**Background**

An operator of aerial photography and surveillance flights needs a six-rotor camera drone. Its crews work from vans, fly in drizzle and do their own repairs, most of them to arms broken in hard landings. It will take 200 a year. The maker machines metal and moulds plastics; it cannot lay up or cure composite laminates.

**Goals**

- 1,000 mm between opposite rotors.
- 7 kg ready to fly with pack and camera.
- 3.5 kg of payload besides the camera, with total thrust at least 1.8 times the full weight. Each arm must carry 38 N of thrust at its rotor.
- Hover with the camera alone on 900 W at most.
- A stabilised camera that looks straight down, pans 130° to each side and keeps the horizon level in a 35° bank. In flight, nothing of the airframe may hang to the lens's height.
- Landing gear that clears the view within 10 s, holds both positions without power and takes a 3 g landing with payload.
- Any arm, and the battery, changed by hand without tools.

**Constraints**

- Battery: the operator's 22.2 V, 20 Ah packs, 200 x 90 x 62 mm, 2.4 kg.
- Motors: the common base with four M3 on a 25 mm circle.
- Payload carrier: four M4 on a 160 mm circle, 25° either side of the fore-and-aft line, with a 12 V outlet.
- Camera: an 18x zoom block, 38 x 44 mm and 69 mm long, 125 g.
- Packed for the van, the craft must go into cases 600 mm each way inside.
- -10 to 40 °C, rain, dust and wet grass.
- If the radio link is lost, the craft must fly home by itself.

The designer's answer:

**Thrust first**

Six rotors on a 1,000 mm circle stand 500 mm apart. A 17 inch propeller, 432 mm, leaves 68 mm between tips; a 19 inch one would leave 17 mm. Going smaller costs power. I expect about 8 kg without payload, or 79 N. Six 17 inch discs have 0.88 m², so the ideal hover power is 79^1.5 / √(2 x 1.225 x 0.88) = 478 W. At 55% from pack to air that makes about 870 W. Sixteen inches would need about 920 W and miss the limit, so I take 17 x 5.8.

With payload the craft weighs 113 N, or 19 N a rotor. The motor is a bought 5210 outrunner of 370 rpm/V, driving directly. It gives 38 N at 35 A and 0.88 N m; hovering with payload needs 0.88 x 19 / 38 = 0.44 N m against 0.6 rated. Six at full throttle draw 210 A, and the pack's anti-spark plug stands 250 A for a short time.

**A skin that need not be stiff**

The obvious body is a moulded shell that carries everything. Ours would be nylon. An arm 32 mm across with a 1.5 mm wall, at 1 GPa when damp, would bend 12 mm over its outer 250 mm under 38 N. With 0.32 kg at its end it would flap at 16 Hz. So the nylon only keeps the weather out, and a frame inside carries the load.

A carbon tube 25 x 23 mm runs through each arm. On the same sum, at 70 GPa, it bends 0.5 mm. With the joints and the body's frame I estimate 2.3 mm at the motor and a first mode near 36 Hz, below the rotors' 64 Hz in hover. Inside the body a second tube, 32 x 30, runs to a milled aluminium root. At the root's screws the moment is 38 N x 410 mm = 15.6 N m. The root turns it into a push and a pull of about 420 N on two 7075 plates, 37 mm apart between their middles: a 2 mm floor plate and the 1.5 mm battery tray.

Nylon swells with damp and heat, and carbon hardly does. The floor plate therefore lies on 0.8 mm of elastic polyurethane, as rigid glue would crack at its edge. Each arm shell is fixed only at its inner end. At the pod, two lugs slide under flanged bushes in slots that give 2.5 mm each way; I expect 2.3 mm. The pod's mouth stands 3.5 mm off the motor's bell, so 1.2 mm remains.

The pack sets the body's size. Its diagonal is 219 mm, so the opening is 226 mm and the bowl 292 mm across. Body and arms are moulded rotationally, in one piece each: the moulds suit 200 bodies and 1,200 arms, and the shape needs generous blends. The lid is vacuum-formed polycarbonate, through which the satellite receiver can see. A toggle latch closes it on a foam gasket, and an aluminium ring keeps it round.

**Arms that come off with their wiring**

Folding arms would also shrink the craft, but a broken one would stay wired to the body. Mine plug in 248 mm from the centre, which leaves a body about 500 mm across. A turned spigot slides 33 mm into a socket, and a captive M46 x 1 collar draws it home by hand. A 3 mm key enters its slot about 15 mm before the seat, and the power plug follows about 6 mm before it, so the contacts never do the aligning. The key sits above on one hand of arm and below on the other: a wrong arm goes in only upside down.

Each pod holds its own speed controller on an aluminium cover, which cools it. Two screws free the cover, slack in the spar lets it hang, and the motor's four screws are then in reach. The small plug holders are injection-moulded ABS; at 1,200 of each a year, small tools pay.

**Legs that lock without the screw**

Fixed skids would stand in the picture. Each leg swings out about 74° on an electric retract, which leaves the skids some 80 mm above the lens's axis.

In a 3 g landing each leg takes 3 x 113 / 2 = 170 N at the skid, 67 mm outboard of the pivot: 11.4 N m. If the drive held that, the load would run through an M5 screw and a bearing 13 mm across. Instead the screw moves a brass carriage whose 5 mm hardened pin works in a cam slot in the leg's fork. With the leg down, the pin lies in a part of the slot that runs along the screw. The landing load, 11.4 N m / 18.5 mm = 616 N, then goes square to the screw into the housing.

The gear motor's 0.08 N m at 20% efficiency gives 125 N. On a lever of at least 9 mm that is 1.1 N m before friction, and the leg's weight asks for 0.35. The motor makes 210 rpm at 24 V, so about 194 on the pack's 22.2 V; at 0.8 mm pitch, the 19 mm stroke takes 7.3 s. The thread's 3.3° lead angle locks it, so the raised leg needs no brake. Hall switches stop the motor 1 mm before the carriage reaches its end stops.

**A steady ball**

Geared servos have backlash, which shows at 18x zoom. I use three direct-drive motors with hollow shafts, one joint design for all axes. The leads pass through the yaw and roll shafts and a hollow pin opposite the tilt motor, so no slip ring is needed for ±150° of pan. The camera's farthest body corner lies 43 mm from the centre, inside a 102 mm ball with a 1.6 mm wall. The ball stands 17 mm ahead of the yaw axis to balance the roll motor behind it, and a brass ring weighs against the pitch motor. Sixteen silicone balls of 0.56 N/mm carry 0.7 kg, which bounces at 18 Hz, well under the rotors' 64.

Legs, gimbal, payload points and video link all hang on one 3 mm 7075 plate. Four wing nuts and one plug release it.

**Order of work**

Floor plate, roots and sockets go into the body before the boards, and the tray comes over them. The belly frame comes with its legs from below. Arms are built aside and plugged in, the gimbal hangs on its standoffs, and the propellers come last.

**Against the brief**

- Rotor circle: 1,000 mm, met.
- Mass: missed. I estimate 8.0 kg against 7; a frame inside a skin costs that. Pack, motors, propellers and speed controllers weigh 3.7 kg, so nearly a quarter of the other 4.3 kg would have to go, and I see no cheap way to that. Release waits until the operator accepts 8.0 kg, or the craft is brought down to 7 and its arms are calculated again.
- Thrust: 228 N against 113 N, 2.0 times where 1.8 is asked, met on paper at 22.2 V. The 1.8 needs about 21 V at full throttle; the pack's sag has to be measured, and a motor of more rpm/V taken if it goes lower.
- 38 N on an arm: about 20 MPa in the tubes. The glued joints are to be tested.
- Hover power: about 870 W for the rotors and 15 W for the electronics, 885 W against 900. The 55% is assumed, so this is to be tested.
- Camera: ±150° pan for the 130° asked, ±90° tilt for straight down and ±45° roll for a 35° bank, met. The lowest part of the airframe, the video antenna, ends 44 mm above the lens's axis.
- Gear: 7.3 s, or 8.2 s with the pack at 19.8 V, against 10 s: met by calculation. That the screw holds under vibration is to be tested.
- 3 g landing: about 660 MPa of contact pressure in the 7075 slot, which starts to yield near 840. To be drop-tested. The same landing on one leg would reach about 940 MPa and mark the slot. That stays open: the fork's two cheeks would have to be 14 mm wide together, not 11.2, with a longer pin and a wider room for the fork in the housing.
- Arms and pack by hand: met, with a collar, and with a latch, straps and a plug.
- Cases: the body with its legs is about 500 x 484 x 527 mm, and an arm with its propeller turned across it is under 450 mm long and wide: met.
- Interfaces: room for the 200 x 90 x 62 mm pack and the 38 x 44 x 69 mm camera, four M3 on 25 mm, four M4 on 160 mm at 25°, and a 12 V outlet: met.
- Lost link: the flight controller and satellite receiver provide the return; to be tested.
- Rain, dust, wet grass and temperature: to be tested. The retracts' greased screws and rails are open below. Varnish is the motor windings' only protection. In the cold I expect the tray to sink 2.1 mm at full throttle, and the flight controller lies 3.3 mm below it.

One more weakness is mine: on its elastic bed the frame rocks at roughly 15 to 17 Hz. I therefore set the flight controller's roll and pitch rate loops to cross over at 5 Hz at most, a third of the lower figure, with a wide notch filter at 16 Hz. Both settings are to be tested in flight, with and without payload. The model still shows the 8.0 kg craft.

design.py (build123d, millimetres) builds the pieces and their assembly, and ends with product, the parts list, where each made piece names the folder of its shop programs. Its other words: bodies: what moves as one, the first standing still; joins: how the copies of a body hold; joints: a tree, each at 0 in the pose drawn; after: joints that move first; holds_by: the pair that keeps a setting, or hand, or load; lifted: off the floor for this move; flexible: thin and springy; stops: copies that meet at the end of a range; couples: gears, screws, belts and cables; followers: pushed along until they touch; cables: drawn only; order: each copy with the way it comes from, and how far; show: about six seconds of the product at work; pushed: stays until it is moved on; carries: the load of its use; yearly: how many are made in a year; spec: the ratings, loads, sizes and flows of such a product; turn: leaves its place by turning; drives: what moves each axis; tools: tool points with their payload; balances: it walks, flies, swims or balances. Part 1 of 4:

FILE: design.py
"""Camera hexacopter: shell body on a frame of plates and carbon tubes, six plug-in arms, retracting T legs and a three-axis ball camera."""
import math
from functools import cache

from build123d import *


# ---------------------------------------------------------------- sizes: body and lid (z from the belly)
BELLY_Z, WALL, LID_WALL = 380, 1.5, 1.4
BOWL = [(90, 0), (106, 5.5), (123, 16.5), (140, 33), (146, 48), (140, 75), (126, 93)]  # radius, height
RIM_R, RIM_H = BOWL[-1]
OPENING_R, GASKET_R, GASKET_T, LID_GAP = 113, (118, 121), 4, 2.6
LID_RING_INSIDE, LID_RING_R, LID_RING_T, PACK_ROOM = 109, 120.3, 1.5, 5  # the ring keeps so far off the battery's corners
VENT_R, VENT_D = 62, 2.5  # holes in the belly drain the bowl and let the barometer breathe
DOME = [(125.5, 93.5), (115, 105), (104, 114), (91, 122), (74, 128), (61, 132), (51, 138), (37, 143), (18, 146), (0, 147)]
ROOT_BLEND, SEAM_SLOPE, PAD_FLANK, PAD_DEPTH = 16, 38, 53, 9
LATCH_PAD, HINGE_PAD = (19, 43, -3), (32, 32, 0)  # flats that are moulded across the seam: width, length, middle
FITTING_PITCH, LATCH_Y, KEEPER_Y, LOOP_PIVOT, LATCH_THROW = 12, -14, 14, (0, -14, 3.6), 3.6
HINGE_Y, HINGE_RISE, KNUCKLE_D, LID_SWING, BACKING = 11, 2.2, 4, 110, (17, 6, 2)
GPS_D, GPS_H, GPS_TOP = 50, 14, 143.25

# ---------------------------------------------------------------- sizes: inside the body
PLATE_T, ROUTED_R = 2, 1.2
FLOOR_R, FLOOR_WINDOW_R, FLOOR_SPOKE_W, BOLT_LOBE_R = 88, 67, 10, 8.3  # the lobes locate it in the shell's bolt pads
FLOOR_BOND = 0.8  # a bed of elastic glue, on which the nylon swells and shrinks under the floor plate; the spacers' necks set it
TRAY_H, TRAY_T, TRAY_R, TRAY_WINDOW_R, TRAY_SPOKE_W = 40, 1.5, 105, 92, 14
ROOT_AT, ROOT_W, ROOT_WALL, ROOT_PLUG_L, ROOT_BORE, ROOT_INSIDE = -128, 32, 1.5, 16, 27.5, 109.5  # along the arm; its inside is a radius
FOOT_SCREW, LUG_SCREW, FOOT_L, LUG_T, TONGUE = (80, 10.5), (100, 11.5), 9, 6, (5, 12, 1.8)  # radius, half pitch
BRACKET_R, BRACKET_W, BRACKET_FOOT, BRACKET_BEVEL = 115, 24, (14, 14.45), 30  # foot: in the middle, at the corners
BRACKET_TAB, BOND_LINE = 10, 0.03
BATTERY, BATTERY_LIFT, BATTERY_PAD_T, STRAP_Y, STRAP_W, STRAP_T = (90, 200, 62), 4.2, 6, 52, 20, 1.2
BOARD_R, BOARD_T, BOARD_NUT_L, BOARD_HOLE, BOARD_PLUG_Y = 60, 2.4, 6, (33, 25.5), 54
INLET_R, INLET_ANGLE, INLET_LOBE, INLET_SCREW, INLET, INLET_PITCH = 72, 30, (22, 44), (5, 18), (14, 28, 26), 14  # for the battery's plug
INLET_PIN_D, OUTLET_PIN_D, OUTLET_PITCH, OUTLET_DEPTH = 6.2, 2.7, 7.2, 16.4  # holes for the sockets' pins; XT60IPW: their pitch, and how far behind its mouth
POST_H, POST_STUD, DECK, CONTROLLER, PAD_T = 10, 6, (76, 62), (68, 44, 12), 2
RECEIVER, RECEIVER_Y = (40, 22, 11), -77
HEADER, HEADER_POLES, HEADER_ANGLES = (2, 7.6, 4.8), 12, (180, 240)  # JST PH: pitch, depth, height; turned from the rear
BELLY_SOCKET, BELLY_SOCKET_Y, BELLY_PLUG, LATCH_NOTCH = (28, 9, 10), 48, (25, 7, 7), (8, 5, 1.7)  # Micro-Fit, 2 x 8
BUTTON_D, BUTTON_AT, BUTTON_NUT_AT = 12, (0, 146.22, 52), -2.45  # in the back of the bowl

# ---------------------------------------------------------------- sizes: arm coupling (z along the arm, 0 where socket and spigot meet)
ARM_COUNT, MOTOR_R, COUPLING_R, COUPLING_Z, DIHEDRAL = 6, 500, 247.5, 436, 5
ROOT_R, SEAT_D, SEAT_END, SEAT_PLAY = 22, 41.8, 22, 0.1  # boring the seat takes 0.4 off the moulded wall
STUB = [(31, -150), (29.5, -110), (28.2, -84), (27, -66), (25.1, -50), (22.8, -35), (ROOT_R, -26)]
RADIAL_AT = 19
THREAD_D, THREAD_PITCH, THREAD_L = 46, 1, 7
SOCKET_BORE, SOCKET_L, SOCKET_SHOULDER, NOSE_L, FLANGE_D, FLANGE_T = 30, 52, -35, 33, 44, 3
STUB_TUBE, SPAR, SPAR_AT, SPAR_L = (32, 30), (25, 23), -31.5, 259  # carbon tubes: outside, inside
SEAL_AT, SEAL_GROOVE = -9, (27.6, 2)  # for an O-ring 27 x 1.5
KEY_D, KEY_L, KEY_PLAY = 3, 8, 0.06  # enters its slot 15 mm before the seat, 9 before the thread
COLLAR_D, COLLAR_FROM, COLLAR_TO, NOSE_ARMS = 51, -6, 5, 2  # red collars mark the nose, the others are black
PLUG, PLUG_L, SHROUD_L, PLUG_GAP = (8.2, 15.6), 14, 17, 0.3  # XT60I; the gap lets the collar seat the flange first
NEST_WALL, NEST_PLAY, NEST_LEDGE, WELL_L, DRAFT = 1.2, 0.4, 0.8, 4, 1  # each half is bonded into a nest, and its terminals are potted in a well behind it
HOLDER_T, KEEPER_T, KEEPER_L = 2, 1.5, 10  # flanges, and the keeper's sleeve
HOLDER_FLATS = 30.4  # across the holder's flange; the gate lies on one flat, so its vestige stays clear of the socket's bore
STUB_TUBE_AT, PLUG_AT = SOCKET_SHOULDER - HOLDER_T, -NOSE_L - KEEPER_T
ARM_LEADS = [(3.5, 0, -3.6), (3.5, 0, 3.6), (1.8, -2.2, 0)]  # plus, minus, throttle: diameter, and place in the plug
SPAR_SEAL, SEAL_GRIP = (20.2, 2), 0.3  # diameter, thickness; its holes are so much smaller than the leads

# ---------------------------------------------------------------- sizes: arm, pod and rotor (z from the motor's base)
MOTOR_Z, ARM_FROM = 464, 5.5
TUBE = [(ROOT_R, 26), (21, 34), (18.5, 44), (17, 56), (16.4, 75), (16, 110), (15.5, 170), (15.2, 235)]
POD = [(41, -50), (44, -32), (44.5, -18), (42.2, -3), (38, 11), (33.6, 22)]
POD_BLEND, POD_LIP, POD_EDGE, POD_BOTTOM, POD_SLOPE = 7, 4, 11, -36, 11
POD_MOUTH_D, POD_HATCH_D, HATCH_LUG_R, DRAIN_R, DRAIN_D, ROOT_DRAIN_AT = 65, 48, 4.5, 31, 2.5, 25.5
SHELL_SLIDE, SLIDE_PLAY = 2.5, 0.3  # each way: damp and heat make the nylon shell up to 2.3 longer
SLIDE_BUSH, SLIDE_FLANGE = (3.2, 5, WALL + SLIDE_PLAY), (8, 0.7)  # bore, shank, its length; diameter, thickness
MOUNT_W, MOUNT_T, MOUNT_WALL, MOUNT_SEAT, MOUNT_EAR_TOP, MOUNT_PLUG_L, MOUNT_BORE, MOUNT_THROAT = 27, 3, 1.5, (-23, 12.5), -7.5, 17, 20.5, 17
COVER_D, COVER_T, COVER_SCREW_Y, COVER_WEB, POD_POST_L = 54, 1.5, 15.5, (35, 17), 17
MOTOR_D, MOTOR_H, MOTOR_PCD, LEAD_HOLE_R = 58, 26, 25, 19  # standard motor base: four M3 on a 25 circle
ESC, ESC_X, MOTOR_PLUG, PHASE_PITCH = (27, 21, 10), -5.5, (11, 20.5, 8), 6  # MR60
PROP_HUB_D, PROP_HUB_T, PROP_PILOT, PROP_PITCH, PROP_PLATE_T = 22, 5.5, 4, 12, 2  # standard seat: 4 pilot, two M3 12 apart
BLADE = [(8, 14, 5, 0, 0), (22, 19, 4.6, 10, 0), (40, 30, 3.6, 20, 0), (65, 38, 3.2, 19, 1), (100, 36, 2.6, 14, 1),
         (140, 29, 2.2, 10, 0), (180, 21, 1.8, 8, -1), (205, 14, 1.4, 7, -3), (216, 6, 1, 6, -5)]  # radius, chord, thickness, pitch, lead
PROP_ANGLES = [12, -40, 33, -13, -13, 11]

# ---------------------------------------------------------------- sizes: belly frame and legs (retract: 0 at the leg's pivot)
BELLY_PLATE_Z, BELLY_PLATE_T, BELLY_BOLT, SPACER_D, SPACER_NECK, BOLT_PAD_R = 364, 3, (76, 50), 10, 7, 9
BELLY_WINDOW, PAYLOAD_PCD, PAYLOAD_ANGLE = (44, -56, 66), 160, 25  # window: half width, from, to; four M4 for the payload's carrier
PAYLOAD_PLUG, PAYLOAD_PLUG_AT, TRANSMITTER, TRANSMITTER_AT = (26, 16, 8), (-11, -72), (28, 44, 9), (60, -22)
ANTENNA_Y, ANTENNA_LOBE_R, ANTENNA_D, ANTENNA_L = 86, 7, 8, 85  # it hangs behind the gimbal
SMA_D, SMA_PITCH, SMA_L, SMA_FLATS, SMA_NUT_T, SMA_BODY_H = 6.35, 0.7, 11, 8, 2, 9  # SMA bulkhead jack, 1/4-36 UNS
PIVOT_X, PIVOT_Z, KNEE, LEG_SPLAY, LEG_SWING, LEG_LIMIT = 152, 352, (-9, -10), 13, 75, 80
CRANK, STROKE, DWELL, CAM_BEND_R = (-18.5, -10), 19, 4, 3.5  # the carriage's pin with the leg down; the level part of the fork's slot
CAM_PLAY, LOCK_PLAY = 0.3, 0.04  # of the pin in the slot, and of that at the flank which locks
HEEL_END, HEEL_TOP = -25, -2  # the fork's heel stops against the housing
HOUSING_FROM, HOUSING_TO, HOUSING_W, HOUSING_LOW = -74, 9, 28, -7
HOUSING_TOP = BELLY_PLATE_Z - PIVOT_Z
SCREW_Z, CARTRIDGE_D, THRUST_AT, BEARING_AT, GEARHEAD_AT, GEARMOTOR_L = 2.5, 13, -40.8, -45.9, -61.4, 42
SCREW_D, SCREW_PITCH, SCREW_TIP, HUB_D, HUB_SCREW_AT, MOTOR_SCREW_AT = 5, 0.8, -3, 8, -56.8, -67
STOP_AT, GUIDE_TOP, FORK_ROOM, CARRIAGE_W, RUN_PLAY, TAIL_BORE, TAIL_L = -37.3, 10.2, (-21, 6.8, 20), 8, 0.1, 7.5, 3.8
RAIL_W, RAIL_T, RAIL_PLAY, OVERTRAVEL = 12, 2, 0.06, 1  # the carriage hangs in a T slot, and stops short of both ends
MAGNET, END_SWITCH, SWITCH_LEAD, SWITCH_SINK = (3, 2), (6, 5, 2.5), 2, 0.5  # a switch answers so far before the magnet is under it
SIDE_SCREWS_X, TOP_SCREWS_X, TOP_SCREW_Y, MEMBER_T = (-67, -53), (-70, -58), 10, 3
PIVOT_D, BUSH_D, CRANK_PIN_D, EYE_R, FORK_W, FORK_GAP, FORK_NECK, FORK_ROOT = 4, 6, 5, 6.5, 19.6, 8.4, 9, -11
CRANK_PIN_L, THRUST_BORE = 20, 11.2
HOUSING_POCKETS, POCKET_Y, POCKET_W = [(-72, -31, 6), (-49, -31, 16)], 10.5, 4.2  # from, to, depth; they lighten it from below
CUP_D, CUP_TOP, CUP_FLOOR, CUP_END, CUP_BOLT_AT, CUP_FLATS, CUP_SLIT, CUP_PLAY = 27, -20, -27, -54, -44, 25, (2.5, -29), 0.15
LEG_D, LEG_WALL, LEG_GAP, SKID_D, SKID_WALL, SKID_L = 22, 0.8, 10, 12, 1, 456
TEE_H, TEE_L, TEE_GAP, TEE_GRIP, TEE_SCREWS = 42, 56, 1, 11, [(-15, 12), (15, 12), (-15, 34), (15, 34)]
CAP_D, CAP_L, CAP_BORE, CAP_BORE_L = 24, 44, 11.3, 30
LEG_L = (PIVOT_Z + KNEE[1] - CAP_D / 2) / math.cos(math.radians(LEG_SPLAY))

# ---------------------------------------------------------------- sizes: gimbal
DAMPER_AT, LOBE_D, DAMPER_R, DAMPER_H, DAMPER_NECK, STANDOFF_D = (54, 53), 44, 15, 8, 6, 5
DAMPER_D, DAMPER_WALL = 14, 0.6  # 0.56 N/mm each: the gimbal bounces at 18 Hz, the rotors turn at 64 Hz and more
MOUNT_Z, HUB, HUB_WALL, HUB_SCREW, HUB_POST, HUB_BOARD_H = 308, (64, 50, 16), 1.5, (27.5, 20.5), (19, 15), 6
HUB_WINDOW, HUB_LEAD_D, HUB_PLUG = (42, 8), 6, (4, 5.6, 9)  # plug: nose, body, length
HUB_PORTS = [(-10, 11.2, 3.2), (9, 12, 1.4)]  # mini HDMI and card slot, in the window: middle, width, height
BALL_Y, BALL_Z = -17, 231.5  # ahead of the yaw axis, so that it balances the roll joint
BALL_R, BALL_WALL, BAND, BALL_FLAT, BALL_FLAT_D, BALL_SCREW, BALL_SEAT = 51, 1.6, 28, 46.3, 48, (18, 31.5), 20.5
FLUTES, FLUTE_PITCH, FLUTE_R, FLUTE_DEPTH, FLUTE_SPAN = 5, 6.5, 2, 0.5, (38, 68)  # span: degrees above the lens
BALANCE_RING = (24.2, 41, 8)  # bore, outside, width
LENS_D, LENS_SEAT_D, LENS_FRONT, LENS_SEAT, GLASS_D, GLASS_T = 50, 44, 46, 43, 34, 1.5
CAMERA, CAMERA_Y, CAMERA_NOSE = (38, 50, 44), 8, 36  # set back to balance the lens ring
CAMERA_SCREWS = [(CAMERA_Y + y, z) for y in (-19, 19) for z in (-16, 16)]
JOINT_D, JOINT_H, JOINT_BASE_T, JOINT_BOSS, JOINT_TOP_T, BELL_BORE = 40, 18.5, 3.5, (18, 14), 3.5, 38  # one joint for all three axes
JOINT_BEARINGS, JOINT_SHAFT_D, JOINT_BORE, PILOT_D, PILOT_H, NUT_HOLE_D = (0, 8), 8, 6, 9, 1.5, 13.6  # the bore passes a lead's plug
STATOR_D, STATOR_STACK, STATOR_SHOULDER_D, ENCODER_BORE, ENCODER_AT = 34, (7, 13.5), 19.2, 35, 5.8  # the encoder ring passes over the stator
BASE_SCREW, OUTPUT_SCREW_R, JOINT_LEAD_X, JOINT_LEAD_D, JOINT_PLUG = (5.5, 12), 7, 14, 7, (2.2, 5, 5)
SWINGS, STOP_TAB_W, STOP_PIN = {"yaw": 153, "roll": 48, "pitch": 93}, 11, (2, 5)  # the stops lie 3 degrees past the controller's limits
YAW_ARM_W, YAW_ARM_T, YAW_ARM_BEND, ROLL_AT, ROLL_COVER_H = 18, 4.5, 34, 62, 12.5
YOKE_X, YOKE_H, YOKE_T, YOKE_END, YOKE_SCREW = 47, 16, 5, 36, (40, 4)
CHEEK_D, CHEEK_T, CHEEK_FLOOR, CHEEK_TAIL, CHEEK_CAP_T, CAP_SCREW_R = 40, 4.5, 2, 45, 1, 16.5

# ---------------------------------------------------------------- standard holes
CLEAR = {2: 2.4, 2.2: 2.5, 2.5: 2.9, 3: 3.4, 4: 4.5}
PITCH = {2: 0.4, 2.5: 0.45, 3: 0.5, 4: 0.7, 5: 0.8}
TAPPING_PILOT, NUT_SHANK_D, DOWEL_GRIP = 1.8, 4.2, 0.02  # dowels are m6, their holes reamed so much under size
UP, DOWN = (Align.CENTER, Align.CENTER, Align.MIN), (Align.CENTER, Align.CENTER, Align.MAX)
CUT, FLIP = Mode.SUBTRACT, Rot(180, 0, 0)


# ================================================================ helpers
def outline(points, plane=Plane.XZ):
    """A face through points; a list among them is one smooth curve."""
    edges, runs = [], [p if isinstance(p, list) else [p] for p in points]
    for run, after in zip(runs, runs[1:] + runs[:1]):
        spots = [plane.from_local_coords(p) for p in run]
        if len(run) > 1:
            edges.append(Edge.make_spline(spots))
        edges.append(Edge.make_line(spots[-1], plane.from_local_coords(after[0])))
    return Face(Wire(edges))


def rounded(points, plane=Plane.XY):
    """A polygon; a third number is that corner's radius."""
    face = outline([p[:2] for p in points], Plane.XY)
    for x, y, r in (p for p in points if len(p) == 3):
        face = face.fillet_2d(r, [face.vertices().sort_by_distance((x, y, 0))[0]])
    return plane * (face if face.normal_at().Z > 0 else -face)


def inset(curve, wall):
    """The curve moved to its left by a wall's thickness."""
    edge = Edge.make_spline([(*p, 0) for p in curve])
    ways = [edge.tangent_at(edge.param_at_point((*p, 0))) for p in curve]
    return [(r - wall * t.Y, z + wall * t.X) for (r, z), t in zip(curve, ways)]


def turned(*profiles):
    """A half section from profiles of (diameter, z)."""
    return outline([(d / 2, z) for profile in profiles for d, z in profile])


def drill(places, d, depth):
    """Holes that go in along each place's -z."""
    with Locations(*places):
        Cylinder(d / 2, depth, align=DOWN, mode=CUT)


def tap(places, d, depth):
    """Blind tapped holes: the thread, and the core hole three pitches deeper."""
    drill(places, d, depth)
    drill(places, d - PITCH[d], depth + 3 * PITCH[d])


def boss(places, d, depth):
    with Locations(*places):
        Cylinder(d / 2, depth, align=DOWN)


def block(xs, ys, zs, mode=Mode.ADD):
    with Locations((sum(xs) / 2, sum(ys) / 2, sum(zs) / 2)):
        Box(*(abs(b - a) for a, b in (xs, ys, zs)), mode=mode)


def corners(x, y, z=0):
    return [Pos(a * x, b * y, z) for a, b in ((1, 1), (-1, 1), (-1, -1), (1, -1))]


def circle_of(r, count, z=0, start=0):
    return [Rot(0, 0, start + 360 * k / count) * Pos(r, 0, z) for k in range(count)]


def facing(at, way):
    return Location(Plane(at, z_dir=way))


def each(frames, *places):
    return [frame * place for frame in frames for place in places or [Pos()]]


def both(half):
    return -half, half


# ================================================================ frames and hole patterns
BODY = Pos(0, 0, BELLY_Z)
SPOKES = circle_of(0, ARM_COUNT)
BAYS = circle_of(0, ARM_COUNT, start=30)
SIDES = circle_of(0, 2)
COUPLING = Pos(COUPLING_R, 0, COUPLING_Z) * Rot(0, 90 - DIHEDRAL, 0)
POD_AT = Pos(MOTOR_R, 0, MOTOR_Z)
COUPLINGS, PODS = each(SPOKES, COUPLING), each(SPOKES, POD_AT)
NECKS = each(SPOKES, BODY.inverse() * COUPLING)
# Clockwise arms have their key below and the others above, so an arm of the wrong hand would go in only upside down
KEYED = [coupling * Rot(0, 0, 180 * (k % 2)) for k, coupling in enumerate(COUPLINGS)]
ROOT = BODY.inverse() * COUPLING * Pos(0, 0, ROOT_AT)
ARM_ROOT = POD_AT.inverse() * COUPLING
SPAR_END = ARM_ROOT * Pos(0, 0, SPAR_AT + SPAR_L)
HATCH = Pos(0, 0, POD_BOTTOM) * Rot(0, -POD_SLOPE, 0)
POST_SEAT = HATCH * Pos(0, 0, SLIDE_BUSH[2] + SLIDE_FLANGE[1] + POD_POST_L)
DRAINS = [HATCH * Pos(-DRAIN_R, 0) * FLIP, ARM_ROOT * facing((ROOT_R, 0, ROOT_DRAIN_AT), (1, 0, 0))]  # at the lowest points of pod and arm
ROTORS = [Pos(pod.position) * Rot(0, 0, angle) for pod, angle in zip(PODS, PROP_ANGLES)]
LATCH = Pos(0, -RIM_R - 1.1, RIM_H + 0.8) * Rot(90 - SEAM_SLOPE, 0, 0)
HINGE = Rot(0, 0, 180) * LATCH
BUTTON = Pos(BUTTON_AT) * Rot(-90, 0, 0)
BODY_FITTINGS = [LATCH * Pos(0, LATCH_Y) * Rot(0, 0, 90), HINGE * Pos(0, -HINGE_Y)]
LID_FITTINGS = [LATCH * Pos(0, KEEPER_Y), HINGE * Pos(0, HINGE_Y)]
INLET_AT = Rot(0, 0, INLET_ANGLE) * Pos(INLET_R, 0)
FLOOR_LOW = WALL + FLOOR_BOND
FLOOR_H = FLOOR_LOW + PLATE_T
TRAY_Z = BELLY_Z + TRAY_H
BATTERY_Z = TRAY_Z + TRAY_T + BATTERY_LIFT
BOARD_Z = BELLY_Z + FLOOR_LOW + BOARD_NUT_L
BOARD_TOP = Pos(0, 0, BOARD_Z + BOARD_T)
OUTLETS = each(SPOKES, BOARD_TOP * Pos(BOARD_R, 0, PLUG[0] / 2) * Rot(0, 90, 0))  # z outward, 0 at the mouth
HEADERS = [Rot(0, 0, angle) * BOARD_TOP * Pos(0, BOARD_PLUG_Y) for angle in HEADER_ANGLES]
UNDER_BOARD = Pos(0, BELLY_SOCKET_Y, BOARD_Z) * FLIP
DECK_Z = BOARD_Z + BOARD_T + POST_H
CONTROLLER_Z = DECK_Z + PLATE_T + PAD_T
BELLY_TOP = BELLY_PLATE_Z + BELLY_PLATE_T
RETRACTS = each(SIDES, Pos(PIVOT_X, 0, PIVOT_Z))
LEG = Pos(KNEE[0], 0, KNEE[1]) * Rot(0, -LEG_SPLAY, 0)
LEGS = each(RETRACTS, LEG)
EYE = LEG.inverse().position
DRIVE_LINE = Pos(0, 0, SCREW_Z) * Rot(0, 90, 0)
DRIVES = each(RETRACTS, DRIVE_LINE)
TEES = each(LEGS, Pos(0, 0, -LEG_L))
BALL = Pos(0, BALL_Y, BALL_Z)
RIGHT, LEFT = Location(Plane.YZ), Rot(0, 180, 0) * Location(Plane.YZ)  # z outward, x to the rear
YAW = Pos(0, 0, MOUNT_Z) * FLIP
ROLL = BALL * Pos(0, ROLL_AT + JOINT_H, 0) * Rot(90, 0, 0)
PITCH_JOINT = BALL * RIGHT * Pos(0, 0, YOKE_X - JOINT_H)
IDLER = BALL * LEFT * Pos(0, 0, YOKE_X - JOINT_H)
JOINTS = [YAW, ROLL, PITCH_JOINT]
CHEEKS = [BALL * side * Pos(0, 0, YOKE_X) for side in (RIGHT, LEFT)]
LENS = Rot(90, 0, 0)
HUB_Z = MOUNT_Z + PLATE_T
HUB_LEADS = [Pos(0, 0, HUB[2]), Pos(-21, 0, HUB[2]), Pos(HUB[0] / 2, 0, 10) * RIGHT]
DISC_Z = MOUNT_Z - DAMPER_H - PLATE_T


def radial(z, r=ROOT_R):
    return [place * Rot(0, 90, 0) for place in circle_of(r, 4, z, 45)]


def output_holes(z):
    return circle_of(OUTPUT_SCREW_R, 4, z, 45)


def cover_holes(z):
    return [Pos(0, y, z) for y in both(COVER_SCREW_Y)]


def motor_holes(z):
    return circle_of(MOTOR_PCD / 2, 4, z, 45)


def prop_holes(z):
    return circle_of(PROP_PITCH / 2, 2, z)


def foot_holes(z):
    return [Pos(FOOT_SCREW[0], y, z) for y in both(FOOT_SCREW[1])]


def lug_holes(z):
    return [Pos(LUG_SCREW[0], y, z) for y in both(LUG_SCREW[1])]


def inlet_holes(z):
    return [INLET_AT * Pos(INLET_SCREW[0], y, z) for y in both(INLET_SCREW[1])]


def board_holes(z):
    return corners(*BOARD_HOLE, z) + inlet_holes(z)


def payload_holes(z):
    return each(SIDES, *[Rot(0, 0, a) * Pos(0, PAYLOAD_PCD / 2, z) for a in both(PAYLOAD_ANGLE)])


def damper_holes(z):
    return circle_of(DAMPER_R, 4, z, 45)


def cap_holes(z):
    return circle_of(CAP_SCREW_R, 4, z, 45)


def tail_holes(z):
    return [Pos(YOKE_SCREW[0], y, z) for y in both(YOKE_SCREW[1])]


def top_holes(z):
    return [Pos(x, y, z) for x in TOP_SCREWS_X for y in both(TOP_SCREW_Y)]


def side_holes(y, xs=SIDE_SCREWS_X):
    return [facing((x, s * y, SCREW_Z), (0, s, 0)) for s in (-1, 1) for x in xs]


def vent_holes(z):
    return each(BAYS, Pos(VENT_R, 0, z))


def fitting_holes(z):
    return [Pos(x, 0, z) for x in both(FITTING_PITCH / 2)]


# ================================================================ body and lid
def seam_pads(wall):
    """The flats under latch and hinge, with flanks that leave the mould."""
    pads = []
    for frame, (width, length, middle) in ((LATCH, LATCH_PAD), (HINGE, HINGE_PAD)):
        with BuildPart() as pad:
            for depth in (0, PAD_DEPTH):
                grow = depth * math.tan(math.radians(PAD_FLANK)) - wall * math.tan(math.radians(45 - PAD_FLANK / 2))
                with BuildSketch(Plane(frame * Pos(0, middle, -wall - depth))):
                    RectangleRounded(width + 2 * grow, length + 2 * grow, 4 + grow)
            loft()
        pads.append(pad.part)
    return pads


@cache
def hull(wall, end=-THREAD_L):
    """The bowl with its six stubs, blended in; with a wall, the room inside."""
    curve = [(BOWL[0][0] - 0.2, wall), *inset(BOWL, wall)[1:]] if wall else BOWL
    with BuildPart() as stub:
        revolve(outline([(0, STUB[0][1]), [(r - wall, z) for r, z in STUB], (ROOT_R - wall, end), (0, end)]), Axis.Z)
    with BuildPart() as part:
        revolve(outline([(0, wall), curve, (0, curve[-1][1])]).rotate(Axis.Z, 30), Axis.Z)
        with Locations(*NECKS):
            add(stub.part)
        fillet([e for e in part.edges().filter_by(GeomType.BSPLINE) if e.length > 150], ROOT_BLEND + wall)
        add(seam_pads(wall))
        with Locations(*corners(*BELLY_BOLT, wall)):
            Cone(BOLT_PAD_R - wall / 2, BOLT_PAD_R - wall / 2 + 5, 5, align=UP)
        split(bisect_by=Plane.XY.offset(RIM_H - wall), keep=Keep.BOTTOM)
    return part.part


def rim_opening():
    """The lid's opening, with a notch for each wall bracket's tab."""
    with BuildSketch() as sketch:
        Circle(OPENING_R)
        with Locations(*each(BAYS, Pos(BRACKET_R + PLATE_T + 1, 0))):
            RectangleRounded(12, BRACKET_TAB + 0.4, ROUTED_R, align=(Align.MAX, Align.CENTER))
    return sketch.face()


def socket_window(play):
    with BuildSketch() as sketch:
        with Locations((0, BELLY_SOCKET_Y)):
            RectangleRounded(BELLY_SOCKET[0] + 2 * play, BELLY_SOCKET[1] + 2 * play, max(play + 0.7, 0.5))
    return sketch.face()


def belly_opening():
    """The belly socket's window, with a notch in which the plug's latch can spring."""
    with BuildSketch() as sketch:
        add(socket_window(1))
        with Locations((0, BELLY_SOCKET_Y - BELLY_SOCKET[1] / 2)):
            RectangleRounded(*LATCH_NOTCH)
    return sketch.face()


@cache
def make_body_shell():
    with BuildPart() as part:
        add(hull(0))
        add(hull(WALL, 0), mode=CUT)
        extrude(Pos(0, 0, RIM_H) * rim_opening(), -WALL, mode=CUT)
        extrude(belly_opening(), WALL, mode=CUT)
        drill(corners(*BELLY_BOLT, WALL) + each(SPOKES, *foot_holes(WALL)), SPACER_NECK + 0.5, WALL)
        drill(vent_holes(WALL), VENT_D, WALL)
        drill([BUTTON * Pos(0, 0, 1)], BUTTON_D + 0.2, 3 * WALL)
        drill(each(BODY_FITTINGS, *fitting_holes(0)), CLEAR[2], WALL + 0.5)
        drill(each(NECKS, Pos()), SEAT_D, SEAT_END + 0.5)
        drill(each(NECKS, *radial(-RADIAL_AT)), CLEAR[3], 4)
    return part.part


@cache
def dome(wall):
    """The lid's outside, running on below its edge; with a wall, its inside."""
    curve = [(DOME[0][0] + 3.4, DOME[0][1] - 4), *DOME]
    curve = [*inset(curve, wall)[:-1], (0, DOME[-1][1] - wall)]
    with BuildPart() as part:
        revolve(outline([(0, curve[0][1]), curve[:-1] + [(0, curve[-1][1])]]).rotate(Axis.Z, 30), Axis.Z)
        add(seam_pads(wall))
        split(bisect_by=Plane.XY.offset(DOME[0][1] - 3.5))
    return part.part


@cache
def make_lid():
    with BuildPart() as part:
        add(dome(0))
        add(dome(LID_WALL), mode=CUT)
        split(bisect_by=Plane.XY.offset(DOME[0][1]))
        drill(each(LID_FITTINGS, *fitting_holes(0)), CLEAR[2], LID_WALL + 0.5)
    return part.part


@cache
def make_lid_ring():  # bonded into the lid by its bevel; it keeps the dome round, so that the sides stay down on the gasket
    with BuildPart() as part:
        revolve(outline([(LID_RING_INSIDE, 0), (LID_RING_R + 1, 0), (LID_RING_R + 1, LID_RING_T - 1), (LID_RING_R, LID_RING_T), (LID_RING_INSIDE, LID_RING_T)]), Axis.Z)
        with BuildSketch():
            RectangleRounded(BATTERY[0] + 2 * PACK_ROOM, BATTERY[1] + 2 * PACK_ROOM, 6 + PACK_ROOM)
        extrude(amount=LID_RING_T, mode=CUT)
    return part.part


@cache
def make_backing_plate():
    with BuildPart() as part:
        with BuildSketch():
            SlotOverall(*BACKING[:2])
        extrude(amount=BACKING[2])
        drill(fitting_holes(BACKING[2]), 2, BACKING[2])
    return part.part


@cache
def make_antenna_pad():
    with BuildPart() as part:
        with BuildSketch():
            Circle(17)
            Circle(8, mode=CUT)
        extrude(amount=PAD_T)
    return part.part


def truss_windows(r, spoke_w, bars):
    """The room between six spokes and some bars, inside a ring."""
    with BuildSketch() as sketch:
        Circle(r)
        with Locations(*SPOKES[:3]):
            Rectangle(3 * r, spoke_w, mode=CUT)
        add(bars, mode=CUT)
        add([face for face in sketch.faces() if face.area < 150], mode=CUT)
        fillet(sketch.vertices(), 2)
    return sketch.sketch


@cache
def floor_outline():
    with BuildSketch() as bars:
        with GridLocations(2 * BOARD_HOLE[0], 1, 2, 1):
            Rectangle(FLOOR_SPOKE_W, 4 * BOARD_HOLE[0] * math.cos(math.radians(30)))
    with BuildSketch() as plan:
        Circle(FLOOR_R)
        with Locations(*corners(*BELLY_BOLT)):
            Circle(BOLT_LOBE_R)
        fillet([v for v in plan.vertices() if abs(math.hypot(v.X, v.Y) - FLOOR_R) < 0.01 and abs(v.Y) > 1], 3)
        add(truss_windows(FLOOR_WINDOW_R, FLOOR_SPOKE_W, bars.sketch), mode=CUT)
        with Locations(*each(SPOKES, Pos(FOOT_SCREW[0], 0))):
            SlotOverall(TONGUE[1] + 0.2, TONGUE[0] + 0.2, rotation=90, mode=CUT)
        with Locations(*each(SPOKES, *foot_holes(0))):
            Circle(CLEAR[3] / 2, mode=CUT)
        with Locations(*corners(*BELLY_BOLT)):
            Circle(CLEAR[4] / 2, mode=CUT)
    return plan.face()


@cache
def make_floor_plate():  # the frame's lower chord: it ties the six arm roots and carries the belly bolts
    with BuildPart() as part:
        extrude(floor_outline(), PLATE_T)
        drill(board_holes(PLATE_T), NUT_SHANK_D, PLATE_T)
    return part.part


@cache
def make_lid_gasket():  # narrow and of soft closed-cell foam: it pushes the lid with about 35 N
    with BuildPart() as part:
        with BuildSketch():
            Circle(GASKET_R[1])
            Circle(GASKET_R[0], mode=CUT)
        extrude(amount=GASKET_T)
    return part.part


ROOT_DEPTH = 13  # of the bore, behind the tube's shoulder
HEEL, TOE = (FOOT_SCREW[0] + x for x in both(FOOT_L / 2))
ROOT_LOW, ROOT_HIGH = ((ROOT * Pos(x, 0)).position for x in both(-ROOT_W / 2 - 0.5))
ROOT_SIDE = [(HEEL, FLOOR_H), (TOE, FLOOR_H), (TOE, FLOOR_H + 2.5, 4.2), (ROOT_LOW.X, ROOT_LOW.Z), (ROOT_HIGH.X, ROOT_HIGH.Z), (ROOT_INSIDE, ROOT_HIGH.Z),
             (ROOT_INSIDE, TRAY_H, 4.2), (LUG_SCREW[0] - 4, TRAY_H), (HEEL, FLOOR_H + LUG_T)]  # radius, height over the belly


def root_crown():
    """Seen along the arm: round over the tube, straight below it."""
    with BuildSketch() as sketch:
        SlotCenterPoint((ROOT_W, 0), (0, 0), ROOT_W)
    return ROOT * sketch.face()


def root_slot():
    """Seen from below: the room between the walls, under the tube."""
    half = [(FOOT_SCREW[0] + 14, ROOT_W / 2 - ROOT_WALL, 4.2), (ROOT_INSIDE + 22, ROOT_W / 2 - ROOT_WALL, 4.2)]
    return Pos(0, 0, ROOT.position.Z - ROOT_W / 2 - 1) * rounded(half + [(x, -y, r) for x, y, r in half[::-1]])


def root_channel():
    """Seen along the spoke: the leads' way between the walls, over the foot and between the lugs."""
    wide, narrow, low, lug = ROOT_W / 2 - ROOT_WALL, LUG_SCREW[1] - 3, FLOOR_H + LUG_T, TRAY_H - LUG_T
    half = [(wide, low, 4.2), (wide, lug, 4.2), (narrow, lug), (narrow, TRAY_H + 14, 4.2)]
    return rounded(half + [(-p[0], *p[1:]) for p in half[::-1]], Plane.YZ)


def root_tongue():
    with BuildSketch() as sketch:
        with Locations((FOOT_SCREW[0], 0)):
            SlotOverall(*TONGUE[1::-1], rotation=90)
    return sketch.face()


def tube_plug(tube, bore, length):
    """Half section of a plug that is bonded into a carbon tube."""
    d = tube[1] - SEAT_PLAY
    return turned([(bore, 0), (d, 0), (d, length - 0.6), (d - 1.2, length), (bore, length)])


@cache
def make_arm_root():  # turns an arm's moment into a push and a pull on floor plate and tray
    with BuildPart() as part:
        extrude(rounded(ROOT_SIDE, Plane.XZ), ROOT_W / 2, both=True)
        extrude(root_crown(), 60, both=True, mode=Mode.INTERSECT)
        extrude(root_channel(), ROOT_INSIDE, dir=(1, 0, 0), mode=CUT)
        extrude(root_slot(), -TRAY_H, mode=CUT)
        extrude(Pos(0, 0, FLOOR_H) * root_tongue(), -TONGUE[2])
        add(ROOT * revolve(tube_plug(STUB_TUBE, ROOT_BORE, ROOT_PLUG_L), Axis.Z, mode=Mode.PRIVATE))
        drill([ROOT], ROOT_BORE, ROOT_DEPTH)
        drill(each(foot_holes(FLOOR_H), FLIP) + lug_holes(TRAY_H), 3, 9)
    return part.part


@cache
def make_wall_bracket():  # props the rim; its tab sits in the rim's notch and its bevelled foot beds on the bowl
    half, tab, top = BRACKET_W / 2, BRACKET_TAB / 2, RIM_H - WALL - BOND_LINE
    relief, (middle, corner) = 2 * ROUTED_R, BRACKET_FOOT
    side = [(half, top), (tab + relief, top), (tab + relief, top - relief, ROUTED_R - 0.05), (tab, top - relief, ROUTED_R - 0.05), (tab, RIM_H - 0.1)]
    with BuildPart() as part:
        extrude(rounded([(0, middle - 1), (half, corner - 1), *side, *[(-p[0], *p[1:]) for p in side[::-1]], (-half, corner - 1)]), PLATE_T)
        for rise in both(math.degrees(math.atan2(corner - middle, half))):
            split(bisect_by=Plane(Pos(0, middle, PLATE_T) * Rot(0, 0, rise) * Rot(-90 - BRACKET_BEVEL, 0, 0)))
        with BuildSketch():
            with Locations((0, (top + middle) / 2 - 1)), GridLocations(1, 22, 1, 3):
                RectangleRounded(BRACKET_W - 8, 18, 2)
        extrude(amount=PLATE_T, mode=CUT)
    return part.part


@cache
def make_tray():  # the frame's upper chord; the straps go round the ends of its two bars
    with BuildSketch() as bars:
        with GridLocations(1, 2 * STRAP_Y, 1, 2):
            Rectangle(BATTERY[0], STRAP_W + 8)
    with BuildPart() as part:
        Cylinder(TRAY_R, TRAY_T, align=UP)
        extrude(truss_windows(TRAY_WINDOW_R, TRAY_SPOKE_W, bars.sketch), TRAY_T, mode=CUT)
        drill(each(SPOKES, *lug_holes(TRAY_T)), CLEAR[3], TRAY_T)
    return part.part


@cache
def make_battery_pad():  # keeps the pack from sliding under its straps, and off the tray's screws
    with BuildPart() as part:
        with BuildSketch():
            RectangleRounded(BATTERY[0] - 10, STRAP_W, 3)
        extrude(amount=BATTERY_PAD_T)
    return part.part


def board_outline():
    with BuildSketch() as sketch:
        Circle(BOARD_R)
        with Locations(INLET_AT * Pos(INLET_LOBE[0] / 2, 0)):
            RectangleRounded(INLET_R - BOARD_R / 2, INLET_LOBE[1], 4, align=(Align.MAX, Align.CENTER))
        fillet([v for v in sketch.vertices() if abs(math.hypot(v.X, v.Y) - BOARD_R) < 0.01 and v.Y > 1], 1)
    return sketch.face()


@cache
def make_power_board():
    with BuildPart() as part:
        extrude(board_outline(), BOARD_T)
        drill(board_holes(BOARD_T), 3.2, BOARD_T)
        drill([INLET_AT * Pos(0, y, BOARD_T) for y in both(INLET_PITCH / 2)], INLET_PIN_D, BOARD_T)
        drill(each(SPOKES, *[Pos(BOARD_R - OUTLET_DEPTH, y, BOARD_T) for y in both(OUTLET_PITCH / 2)]), OUTLET_PIN_D, BOARD_T)
        with BuildSketch():  # the signal pins' slots
            with Locations(*circle_of(BOARD_R - OUTLET_DEPTH + 3.65, ARM_COUNT)):
                SlotOverall(2, 1, rotation=90)
        extrude(amount=BOARD_T, mode=CUT)
    return part.part


@cache
def make_socket_seal():  # closes the shell round the belly socket
    with BuildPart() as part:
        extrude(socket_window(4), PAD_T)
        extrude(socket_window(-0.8), PAD_T, mode=CUT)
    return part.part


@cache
def make_deck():
    with BuildPart() as part:
        with BuildSketch():
            RectangleRounded(*DECK, 8)
            with GridLocations(26, 1, 2, 1):
                RectangleRounded(16, 24, 4, mode=CUT)
        extrude(amount=PLATE_T)
        drill(corners(*BOARD_HOLE, PLATE_T), CLEAR[3], PLATE_T)
    return part.part


@cache
def make_damping_pad():
    with BuildPart() as part:
        with BuildSketch():
            RectangleRounded(CONTROLLER[0] - 4, CONTROLLER[1] - 4, 4)
            RectangleRounded(46, 26, 3, mode=CUT)
        extrude(amount=PAD_T)
    return part.part


# ================================================================ arm coupling
GLUED_D = SEAT_D - SEAT_PLAY
SCREW_LAND, SLEEVE_T = RADIAL_AT - 3, 1.2
TAIL_OD, WAIST_D = STUB_TUBE[0] + SEAT_PLAY + 2.1, SOCKET_BORE + 2 * SLEEVE_T
SOCKET_OUT = [(TAIL_OD - 0.6, -SOCKET_L), (TAIL_OD, 0.3 - SOCKET_L), (TAIL_OD, -SEAT_END), (GLUED_D - 1, -SEAT_END), (GLUED_D, 0.5 - SEAT_END), (GLUED_D, -THREAD_L),
              (THREAD_D - 1.4, -THREAD_L), (THREAD_D, 0.7 - THREAD_L), (THREAD_D, -0.7), (THREAD_D - 1.4, 0)]
SOCKET_WAISTS = [(SOCKET_SHOULDER + 1.5, -SEAT_END), (-SCREW_LAND, -THREAD_L - 2)]
SOCKET_IN = [(41, 0), (41, -5), (SOCKET_BORE + 1, -5), (SOCKET_BORE, -6.4), (SOCKET_BORE, SOCKET_SHOULDER)]
SOCKET_TAIL_IN = [(STUB_TUBE[0] + SEAT_PLAY, SOCKET_SHOULDER), (STUB_TUBE[0] + SEAT_PLAY, 0.3 - SOCKET_L), (STUB_TUBE[0] + SEAT_PLAY + 0.6, -SOCKET_L)]
NOSE_D, SPAR_SEAT_D, NOSE_LIP_D = SOCKET_BORE - 0.04, SPAR[0] + SEAT_PLAY, SPAR[1] + 0.5  # H7/g6 in the socket
SPIGOT_NOSE = [(NOSE_D - 1.2, -NOSE_L), (NOSE_D, 1 - NOSE_L), (NOSE_D, 0), (FLANGE_D - 0.6, 0), (FLANGE_D, 0.3)]
SPIGOT_SEAT = [(FLANGE_D, FLANGE_T - 0.2), (FLANGE_D - 0.4, FLANGE_T), (GLUED_D, FLANGE_T), (GLUED_D, SEAT_END - 0.5), (GLUED_D - 1, SEAT_END)]
SPIGOT_WAIST, NOSE_WAIST = (38.7, (8, SCREW_LAND)), (SEAL_GROOVE[0], (-16, -11.5))
SPIGOT_IN = [(37.3, SEAT_END), (36.7, SEAT_END - 0.3), (36.7, 2), (SPAR_SEAT_D + 1, 2), (SPAR_SEAT_D, 1.5), (SPAR_SEAT_D, SPAR_AT), (NOSE_LIP_D, SPAR_AT), (NOSE_LIP_D, -NOSE_L)]
KEY_HOLE = facing((-GLUED_D / 2, 0, -RADIAL_AT), (-1, 0, 0))
COLLAR_OUT = [(COLLAR_D - 1.6, COLLAR_FROM), (COLLAR_D, COLLAR_FROM + 0.8), (COLLAR_D, COLLAR_TO - 1.2), (COLLAR_D - 2.4, COLLAR_TO)]
COLLAR_LIP_D, COLLAR_RELIEF_D = SEAT_D + 0.3, THREAD_D + 0.4
COLLAR_IN = [(COLLAR_LIP_D, COLLAR_TO), (COLLAR_LIP_D, FLANGE_T), (COLLAR_RELIEF_D, FLANGE_T), (COLLAR_RELIEF_D, 0), (THREAD_D, 0),
             (THREAD_D, COLLAR_FROM + 0.2), (THREAD_D + 0.4, COLLAR_FROM)]


def groove(d, between):
    revolve(turned([(d, between[0]), (2 * d, between[0]), (2 * d, between[1]), (d, between[1])]), Axis.Z, mode=CUT)


@cache
def make_socket():
    with BuildPart() as part:
        revolve(turned(SOCKET_OUT, SOCKET_IN, SOCKET_TAIL_IN), Axis.Z)
        for waist in SOCKET_WAISTS:
            groove(WAIST_D, waist)
        drill(radial(-RADIAL_AT), 3, 9)
        drill([KEY_HOLE], KEY_D - DOWEL_GRIP, 8)
    return part.part


def key_slot():
    """Seen from the key's side; open, with a flare, at the nose's tip."""
    half, end = (KEY_D + KEY_PLAY) / 2, KEY_D / 2 + 0.5 - RADIAL_AT
    side = [(half + 1, -NOSE_L - 4, 1.3), (half + 1, -NOSE_L), (half, 1.5 - NOSE_L), (half, end, 1.3)]
    return rounded(side + [(-p[0], *p[1:]) for p in side[::-1]], Plane.YZ)


@cache
def make_spigot():
    d, w = SEAL_GROOVE
    with BuildPart() as part:
        revolve(turned(SPIGOT_NOSE, SPIGOT_SEAT, SPIGOT_IN), Axis.Z)
        groove(d, (SEAL_AT - w / 2, SEAL_AT + w / 2))
        groove(*SPIGOT_WAIST)
        groove(*NOSE_WAIST)
        drill(radial(RADIAL_AT), 3, 7)
        extrude(key_slot(), NOSE_D, dir=(-1, 0, 0), mode=CUT)
    return part.part


@cache
def make_collar():  # an O-ring 44 x 1.5 in its thread relief drags on the spigot's flange and keeps it from shaking loose
    with BuildPart() as part:
        revolve(turned(COLLAR_OUT, COLLAR_IN), Axis.Z)
    return part.part


def plug_nest(mouth, floor, end):
    """Walls round one half of the connector, from z = mouth to end; the half sits on a ledge at floor."""
    for start, to, grow, r, mode in ((mouth, end, NEST_PLAY + NEST_WALL, NEST_WALL, Mode.ADD), (mouth, floor, NEST_PLAY, 0.2, CUT), (end, floor, -NEST_LEDGE, 0.5, CUT)):
        section = rounded([(at.position.X, at.position.Y, r) for at in corners(PLUG[0] / 2 + grow, PLUG[1] / 2 + grow)], Plane.XY.offset(start))
        extrude(section, abs(to - start), dir=(0, 0, to - start), taper=DRAFT, mode=mode)


@cache
def make_plug_keeper():  # its flange bears on the spigot's nose, its sleeve is bonded into the spar, and its lug in the key slot clocks the plug
    d, r, half = SPAR[1] - 2 * SEAT_PLAY, SPAR[0] / 2, KEY_D / 2 - 0.1
    lug = [(half + 0.8, -NOSE_L), (half, SPAR_AT - 0.2), (-half, SPAR_AT - 0.2), (-half - 0.8, -NOSE_L)]
    with BuildPart() as part:
        revolve(turned([(0, PLUG_AT), (SPAR[0] - 1, PLUG_AT), (SPAR[0], PLUG_AT + 0.5), (SPAR[0], -NOSE_L), (0, -NOSE_L)]), Axis.Z)
        with BuildSketch(Plane.XY.offset(-NOSE_L)):
            Circle(d / 2)
        extrude(amount=KEEPER_L, taper=DRAFT)
        with BuildSketch(Plane.XY.offset(KEEPER_L - NOSE_L)) as hollows:
            Circle(d / 2 - NEST_WALL - 0.2)
            Rectangle(PLUG[0] + 2 * (NEST_PLAY + NEST_WALL), d, mode=CUT)
            fillet(hollows.vertices(), 1)
        extrude(amount=-KEEPER_L, taper=DRAFT, mode=CUT)
        fillet(part.edges(Select.LAST).group_by(Axis.Z)[0], NEST_WALL / 2)
        extrude(outline(lug, Plane.YZ.offset(0.3 - r)), NEST_WALL + 0.4, dir=(1, 0, 0))
        plug_nest(PLUG_AT, PLUG_AT + SHROUD_L, PLUG_AT + SHROUD_L + WELL_L)
    return part.part


@cache
def make_receptacle_holder():  # its flange lies between the socket's shoulder and the stub tube; it is bonded while mated to a master arm
    d, floor = STUB_TUBE[0] - 2 * SEAT_PLAY, PLUG_AT - PLUG_GAP - PLUG_L
    with BuildPart() as part:
        revolve(turned([(0, STUB_TUBE_AT), (d, STUB_TUBE_AT), (d, SOCKET_SHOULDER - 0.3), (d - 0.6, SOCKET_SHOULDER), (0, SOCKET_SHOULDER)]), Axis.Z)
        block(both(HOLDER_FLATS / 2), both(d), (STUB_TUBE_AT, SOCKET_SHOULDER), Mode.INTERSECT)
        plug_nest(SOCKET_SHOULDER, floor, floor - WELL_L)
        fillet(part.faces().filter_by(Plane.XY).sort_by_distance((d / 2, 0, STUB_TUBE_AT))[0].inner_wires()[0].edges(), NEST_WALL / 2)
    return part.part

@cache
def make_spar_seal():  # bonded on the mount's shoulder, it keeps the pod's rain out of the spar; the leads slide through it in silicone grease
    with BuildPart() as part:
        Cylinder(SPAR_SEAL[0] / 2, SPAR_SEAL[1], align=UP)
        for d, x, y in ARM_LEADS:
            drill([Pos(x, y, SPAR_SEAL[1])], d - SEAL_GRIP, SPAR_SEAL[1])
    return part.part


# ================================================================ arm, pod and rotor
@cache
def pod_and_tube(wall, start=ARM_FROM):
    """The pod with its slanted underside and the tube blended into it; with a wall, the room inside."""
    curve = [(r - wall, z) for r, z in POD]
    with BuildPart() as tube:
        revolve(outline([(0, start), (ROOT_R - wall, start), [(r - wall, z) for r, z in TUBE], (0, TUBE[-1][1])]), Axis.Z)
    with BuildPart() as part:
        revolve(outline([(0, curve[0][1]), curve, (0, curve[-1][1])]), Axis.Z)
        split(bisect_by=Plane.XY.offset(POD[-1][1] - wall), keep=Keep.BOTTOM)
        fillet(part.faces().sort_by(Axis.Z)[-1].edges(), POD_LIP - wall)
        split(bisect_by=Plane(HATCH).offset(wall))
        fillet(part.faces().filter_by(GeomType.PLANE).sort_by(Axis.Z)[0].edges(), POD_EDGE - wall)
        with Locations(ARM_ROOT):
            add(tube.part)
        fillet([e for e in part.edges().filter_by(GeomType.BSPLINE) if -50 < (box := e.bounding_box()).min.X and box.max.X < -25], POD_BLEND + wall)
    return part.part


def hatch_outline():
    """With a lug for each post."""
    with BuildSketch() as sketch:
        Circle(POD_HATCH_D / 2)
        with Locations(*each(SIDES, Pos(0, COVER_SCREW_Y - HATCH_LUG_R))):
            RectangleRounded(2 * (HATCH_LUG_R + SHELL_SLIDE), POD_HATCH_D / 2, HATCH_LUG_R, align=(Align.CENTER, Align.MIN), mode=CUT)
        fillet([v for v in sketch.vertices() if abs(v.Y) > COVER_SCREW_Y + 1], 3.2)
    return sketch.face()


def slide_slots():
    """In the lugs, along the arm."""
    with BuildSketch() as sketch:
        with Locations(*cover_holes(0)):
            SlotCenterToCenter(2 * SHELL_SLIDE, SLIDE_BUSH[1] + SLIDE_PLAY)
    return sketch.sketch


@cache
def make_arm():
    with BuildPart() as part:
        add(pod_and_tube(0))
        add(pod_and_tube(WALL, 0), mode=CUT)
        drill([Pos(0, 0, POD[-1][1])], POD_MOUTH_D, 4)
        extrude(HATCH * hatch_outline(), 4, mode=CUT)
        extrude(HATCH * slide_slots(), 4, mode=CUT)
        drill(DRAINS, DRAIN_D, 4)
        drill([ARM_ROOT * FLIP], SEAT_D, SEAT_END + 0.5)
        drill(each([ARM_ROOT], *radial(RADIAL_AT)), CLEAR[3], 4)
    return part.part


SLIDE_TOP = SLIDE_BUSH[2] + SLIDE_FLANGE[1]
SLIDE_OUT = [(SLIDE_BUSH[1] - 0.4, 0), (SLIDE_BUSH[1], 0.2), (SLIDE_BUSH[1], SLIDE_BUSH[2]), (SLIDE_FLANGE[0], SLIDE_BUSH[2]), (SLIDE_FLANGE[0], SLIDE_TOP)]


@cache
def make_slide_bush():  # clamped between post and cover; the shell's lug slides under its flange
    with BuildPart() as part:
        revolve(turned(SLIDE_OUT, [(SLIDE_BUSH[0], SLIDE_TOP), (SLIDE_BUSH[0], 0)]), Axis.Z)
    return part.part


MOUNT_TOP = (SPAR_END * Pos(-SPAR[0] / 2, 0)).position.Z
MOUNT_BACK = (SPAR_END * Pos(0, 0, -MOUNT_PLUG_L)).position.X - 1.5


def mount_plan(ears):
    half, x = MOUNT_W / 2, POST_SEAT.position.X - 0.7
    ear = [(x + 7.5, half, 4.2), (x + 3.5, COVER_SCREW_Y + 3.5, 3), (x - 3.5, COVER_SCREW_Y + 3.5, 3), (x - 7.5, half, 4.2)]
    side = [(MOUNT_SEAT[1], half), *ear * ears, (MOUNT_BACK, half)]
    return rounded(side + [(p[0], -p[1], *p[2:]) for p in side[::-1]])


def mount_channel():
    half = MOUNT_W / 2 - MOUNT_WALL
    side = [(MOUNT_SEAT[1] + 8, half, 4.2), (MOUNT_SEAT[0], half, 4.2)]
    return rounded(side + [(x, -y, r) for x, y, r in side[::-1]])


@cache
def make_motor_mount():  # bonded into the spar; its ribs stand in the cooling air as the motor's heat sink
    with BuildPart() as part:
        extrude(Pos(0, 0, MOUNT_TOP) * mount_plan(False), -30)
        extrude(Pos(0, 0, MOUNT_EAR_TOP) * mount_plan(True), -20)
        split(bisect_by=Plane(POST_SEAT))
        split(bisect_by=Plane(SPAR_END))
        block((MOUNT_SEAT[0], MOUNT_W), both(MOUNT_W), (0, MOUNT_TOP), CUT)
        extrude(Pos(0, 0, -MOUNT_T) * mount_channel(), -30, mode=CUT)
        add(SPAR_END * FLIP * revolve(tube_plug(SPAR, MOUNT_BORE, MOUNT_PLUG_L), Axis.Z, mode=Mode.PRIVATE))
        drill([SPAR_END * FLIP], MOUNT_THROAT, 4.5)
        drill([Pos()], 10, MOUNT_T)
        drill(motor_holes(0), CLEAR[3], MOUNT_T)
        drill(each([POST_SEAT], *each(cover_holes(0), FLIP)), 3, 12)
    return part.part


@cache
def make_pod_cover():  # the controller's heat sink
    with BuildSketch() as vents:  # the cooling air leaves here
        Circle(POD_HATCH_D / 2 - 0.5)
        with Locations((ESC_X + (ESC[0] - COVER_WEB[0]) / 2, 0)):
            Rectangle(*COVER_WEB, mode=CUT)
        Rectangle(2 * HATCH_LUG_R, POD_HATCH_D, mode=CUT)
        Rectangle(POD_HATCH_D, 1.6, mode=CUT)
        with GridLocations(1, COVER_WEB[1] - 1.6, 1, 2):
            Rectangle(POD_HATCH_D, 1.6, mode=CUT)
        fillet(vents.vertices(), 1)
    with BuildPart() as part:
        Cylinder(COVER_D / 2, COVER_T, align=UP)
        extrude(vents.sketch, COVER_T, mode=CUT)
        drill(cover_holes(COVER_T), CLEAR[3], COVER_T)
    return part.part


@cache
def make_motor_base():
    with BuildPart() as part:
        revolve(turned([(9, 0), (44, 0), (44, 3.5), (14, 3.5), (14, 19), (9, 19), (9, 15), (7.5, 15), (7.5, 4), (9, 4)]), Axis.Z)
        drill(motor_holes(3.5), 3, 3.5)
        with BuildSketch():
            with Locations(*circle_of(LEAD_HOLE_R - 2, 4)):
                SlotOverall(13, 6, rotation=90)
        extrude(amount=3.5, mode=CUT)
    return part.part


def wound_stator(bore, d, slots, stack, coil):
    """Teeth with their shoes and coils; stack and coil are (from, to) along z."""
    width = math.pi * d / slots
    with BuildPart() as part:
        revolve(turned([(bore, stack[0]), (0.6 * d, stack[0]), (0.6 * d, stack[1]), (bore, stack[1])]), Axis.Z)
        revolve(turned([(0.93 * d, stack[0]), (d, stack[0]), (d, stack[1]), (0.93 * d, stack[1])]), Axis.Z)
        with Locations(*circle_of(0, slots)):
            block((0.28 * d, 0.48 * d), both(0.12 * width), stack)
            block((0.31 * d, 0.45 * d), both(0.28 * width), coil)
        with Locations(*circle_of(0, slots, start=180 / slots)):
            block((0.45 * d, 0.51 * d), both(0.07 * width), stack, CUT)
    return part.part


@cache
def make_motor_stator():
    return wound_stator(14, 52, 12, (8, 18), (6, 20))


@cache
def make_motor_bell():
    with BuildPart() as part:
        revolve(turned([(56.4, 6), (MOTOR_D, 6), (MOTOR_D, MOTOR_H - 1.5), (MOTOR_D - 3, MOTOR_H - 0.5), (PROP_HUB_D + 2, MOTOR_H - 0.5), (PROP_HUB_D + 2, MOTOR_H), (PROP_PILOT, MOTOR_H),
                        (PROP_PILOT, MOTOR_H + 5), (0, MOTOR_H + 5), (0, -2), (4, -2), (4, -0.7), (5.4, -0.7), (5.4, 0), (4, 0), (4, 19), (5.4, 19), (5.4, 20),
                        (PROP_HUB_D, 20), (PROP_HUB_D + 4, 22.5), (56.4, 22.5)]), Axis.Z)
        for spoke in circle_of(0, 6, 21):
            extrude(spoke * rounded([(14, -4.5, 2), (25, -10.5, 2), (27, 0, 20), (25, 10.5, 2), (14, 4.5, 2)]), 6, mode=CUT)
        drill(prop_holes(MOTOR_H), 3, 6)
    return part.part


def magnet_ring(bore, d, poles, span):
    """Magnets on a thin back iron; span is (from, to) along z."""
    with BuildPart() as part:
        revolve(turned([(bore, span[0]), (d, span[0]), (d, span[1]), (bore, span[1])]), Axis.Z)
        with Locations(*circle_of(0, poles)):
            block((bore / 2 - 1, d / 2 - 0.6), both(0.015 * d), span, CUT)
    return part.part


@cache
def make_motor_magnets():
    return magnet_ring(52.8, 56.4, 14, (7.5, 18.5))


def blade_section(radius, chord, thick, pitch, lead, hand):
    """A cambered aerofoil across the blade; the leading edge is toward hand * y."""
    top = [(-0.5, 0), (-0.2, 0.42), (0.15, 0.6), (0.4, 0.42), (0.5, 0)]
    under = [(0.5, 0), (0.4, -0.3), (0.15, -0.4), (-0.2, -0.25), (-0.5, 0)]
    place = Pos(radius, hand * lead, PROP_HUB_T / 2 + 0.3 * (radius > 20)) * Rot(hand * pitch, 0, 0)
    return Face(Wire([Edge.make_spline([(place * Pos(0, hand * u * chord, v * thick * 0.9)).position for u, v in side]) for side in (top, under)]))


@cache
def make_propeller(hand):
    with BuildPart() as blade:
        loft([blade_section(*row, hand) for row in BLADE])
    with BuildPart() as part:
        Cylinder(PROP_HUB_D / 2, PROP_HUB_T, align=UP, rotation=(0, 0, 90))
        with Locations(*SIDES):
            add(blade.part)
        drill([Pos(0, 0, PROP_HUB_T)], PROP_PILOT + 0.05, PROP_HUB_T)
        drill(prop_holes(PROP_HUB_T), 3.2, PROP_HUB_T)
    return part.part


@cache
def make_prop_plate():
    with BuildPart() as part:
        Cylinder(PROP_HUB_D / 2 - 0.5, PROP_PLATE_T, align=UP)
        drill([Pos(0, 0, PROP_PLATE_T)], CLEAR[4], PROP_PLATE_T)
        drill(prop_holes(PROP_PLATE_T), CLEAR[3], PROP_PLATE_T)
    return part.part


# ================================================================ belly frame and legs
SPACER_L = BELLY_Z - BELLY_TOP
SPACER_END = SPACER_L + FLOOR_LOW
SPACER_OUT = [(SPACER_D - 1, 0), (SPACER_D, 0.5), (SPACER_D, SPACER_L), (SPACER_NECK, SPACER_L), (SPACER_NECK, SPACER_END - 0.3),
              (SPACER_NECK - 0.6, SPACER_END)]  # the neck passes the shell and bears on the floor plate
HUB_END, HUB_BORE_L = GEARHEAD_AT + 0.5, 8
SCREW_OUT = [(HUB_D - 0.6, HUB_END), (HUB_D, HUB_END + 0.3), (HUB_D, BEARING_AT - 4.5), (7, BEARING_AT - 4.5), (7, BEARING_AT - 4), (SCREW_D, BEARING_AT - 4),
             (SCREW_D, SCREW_TIP - 0.6), (SCREW_D - 1.2, SCREW_TIP)]
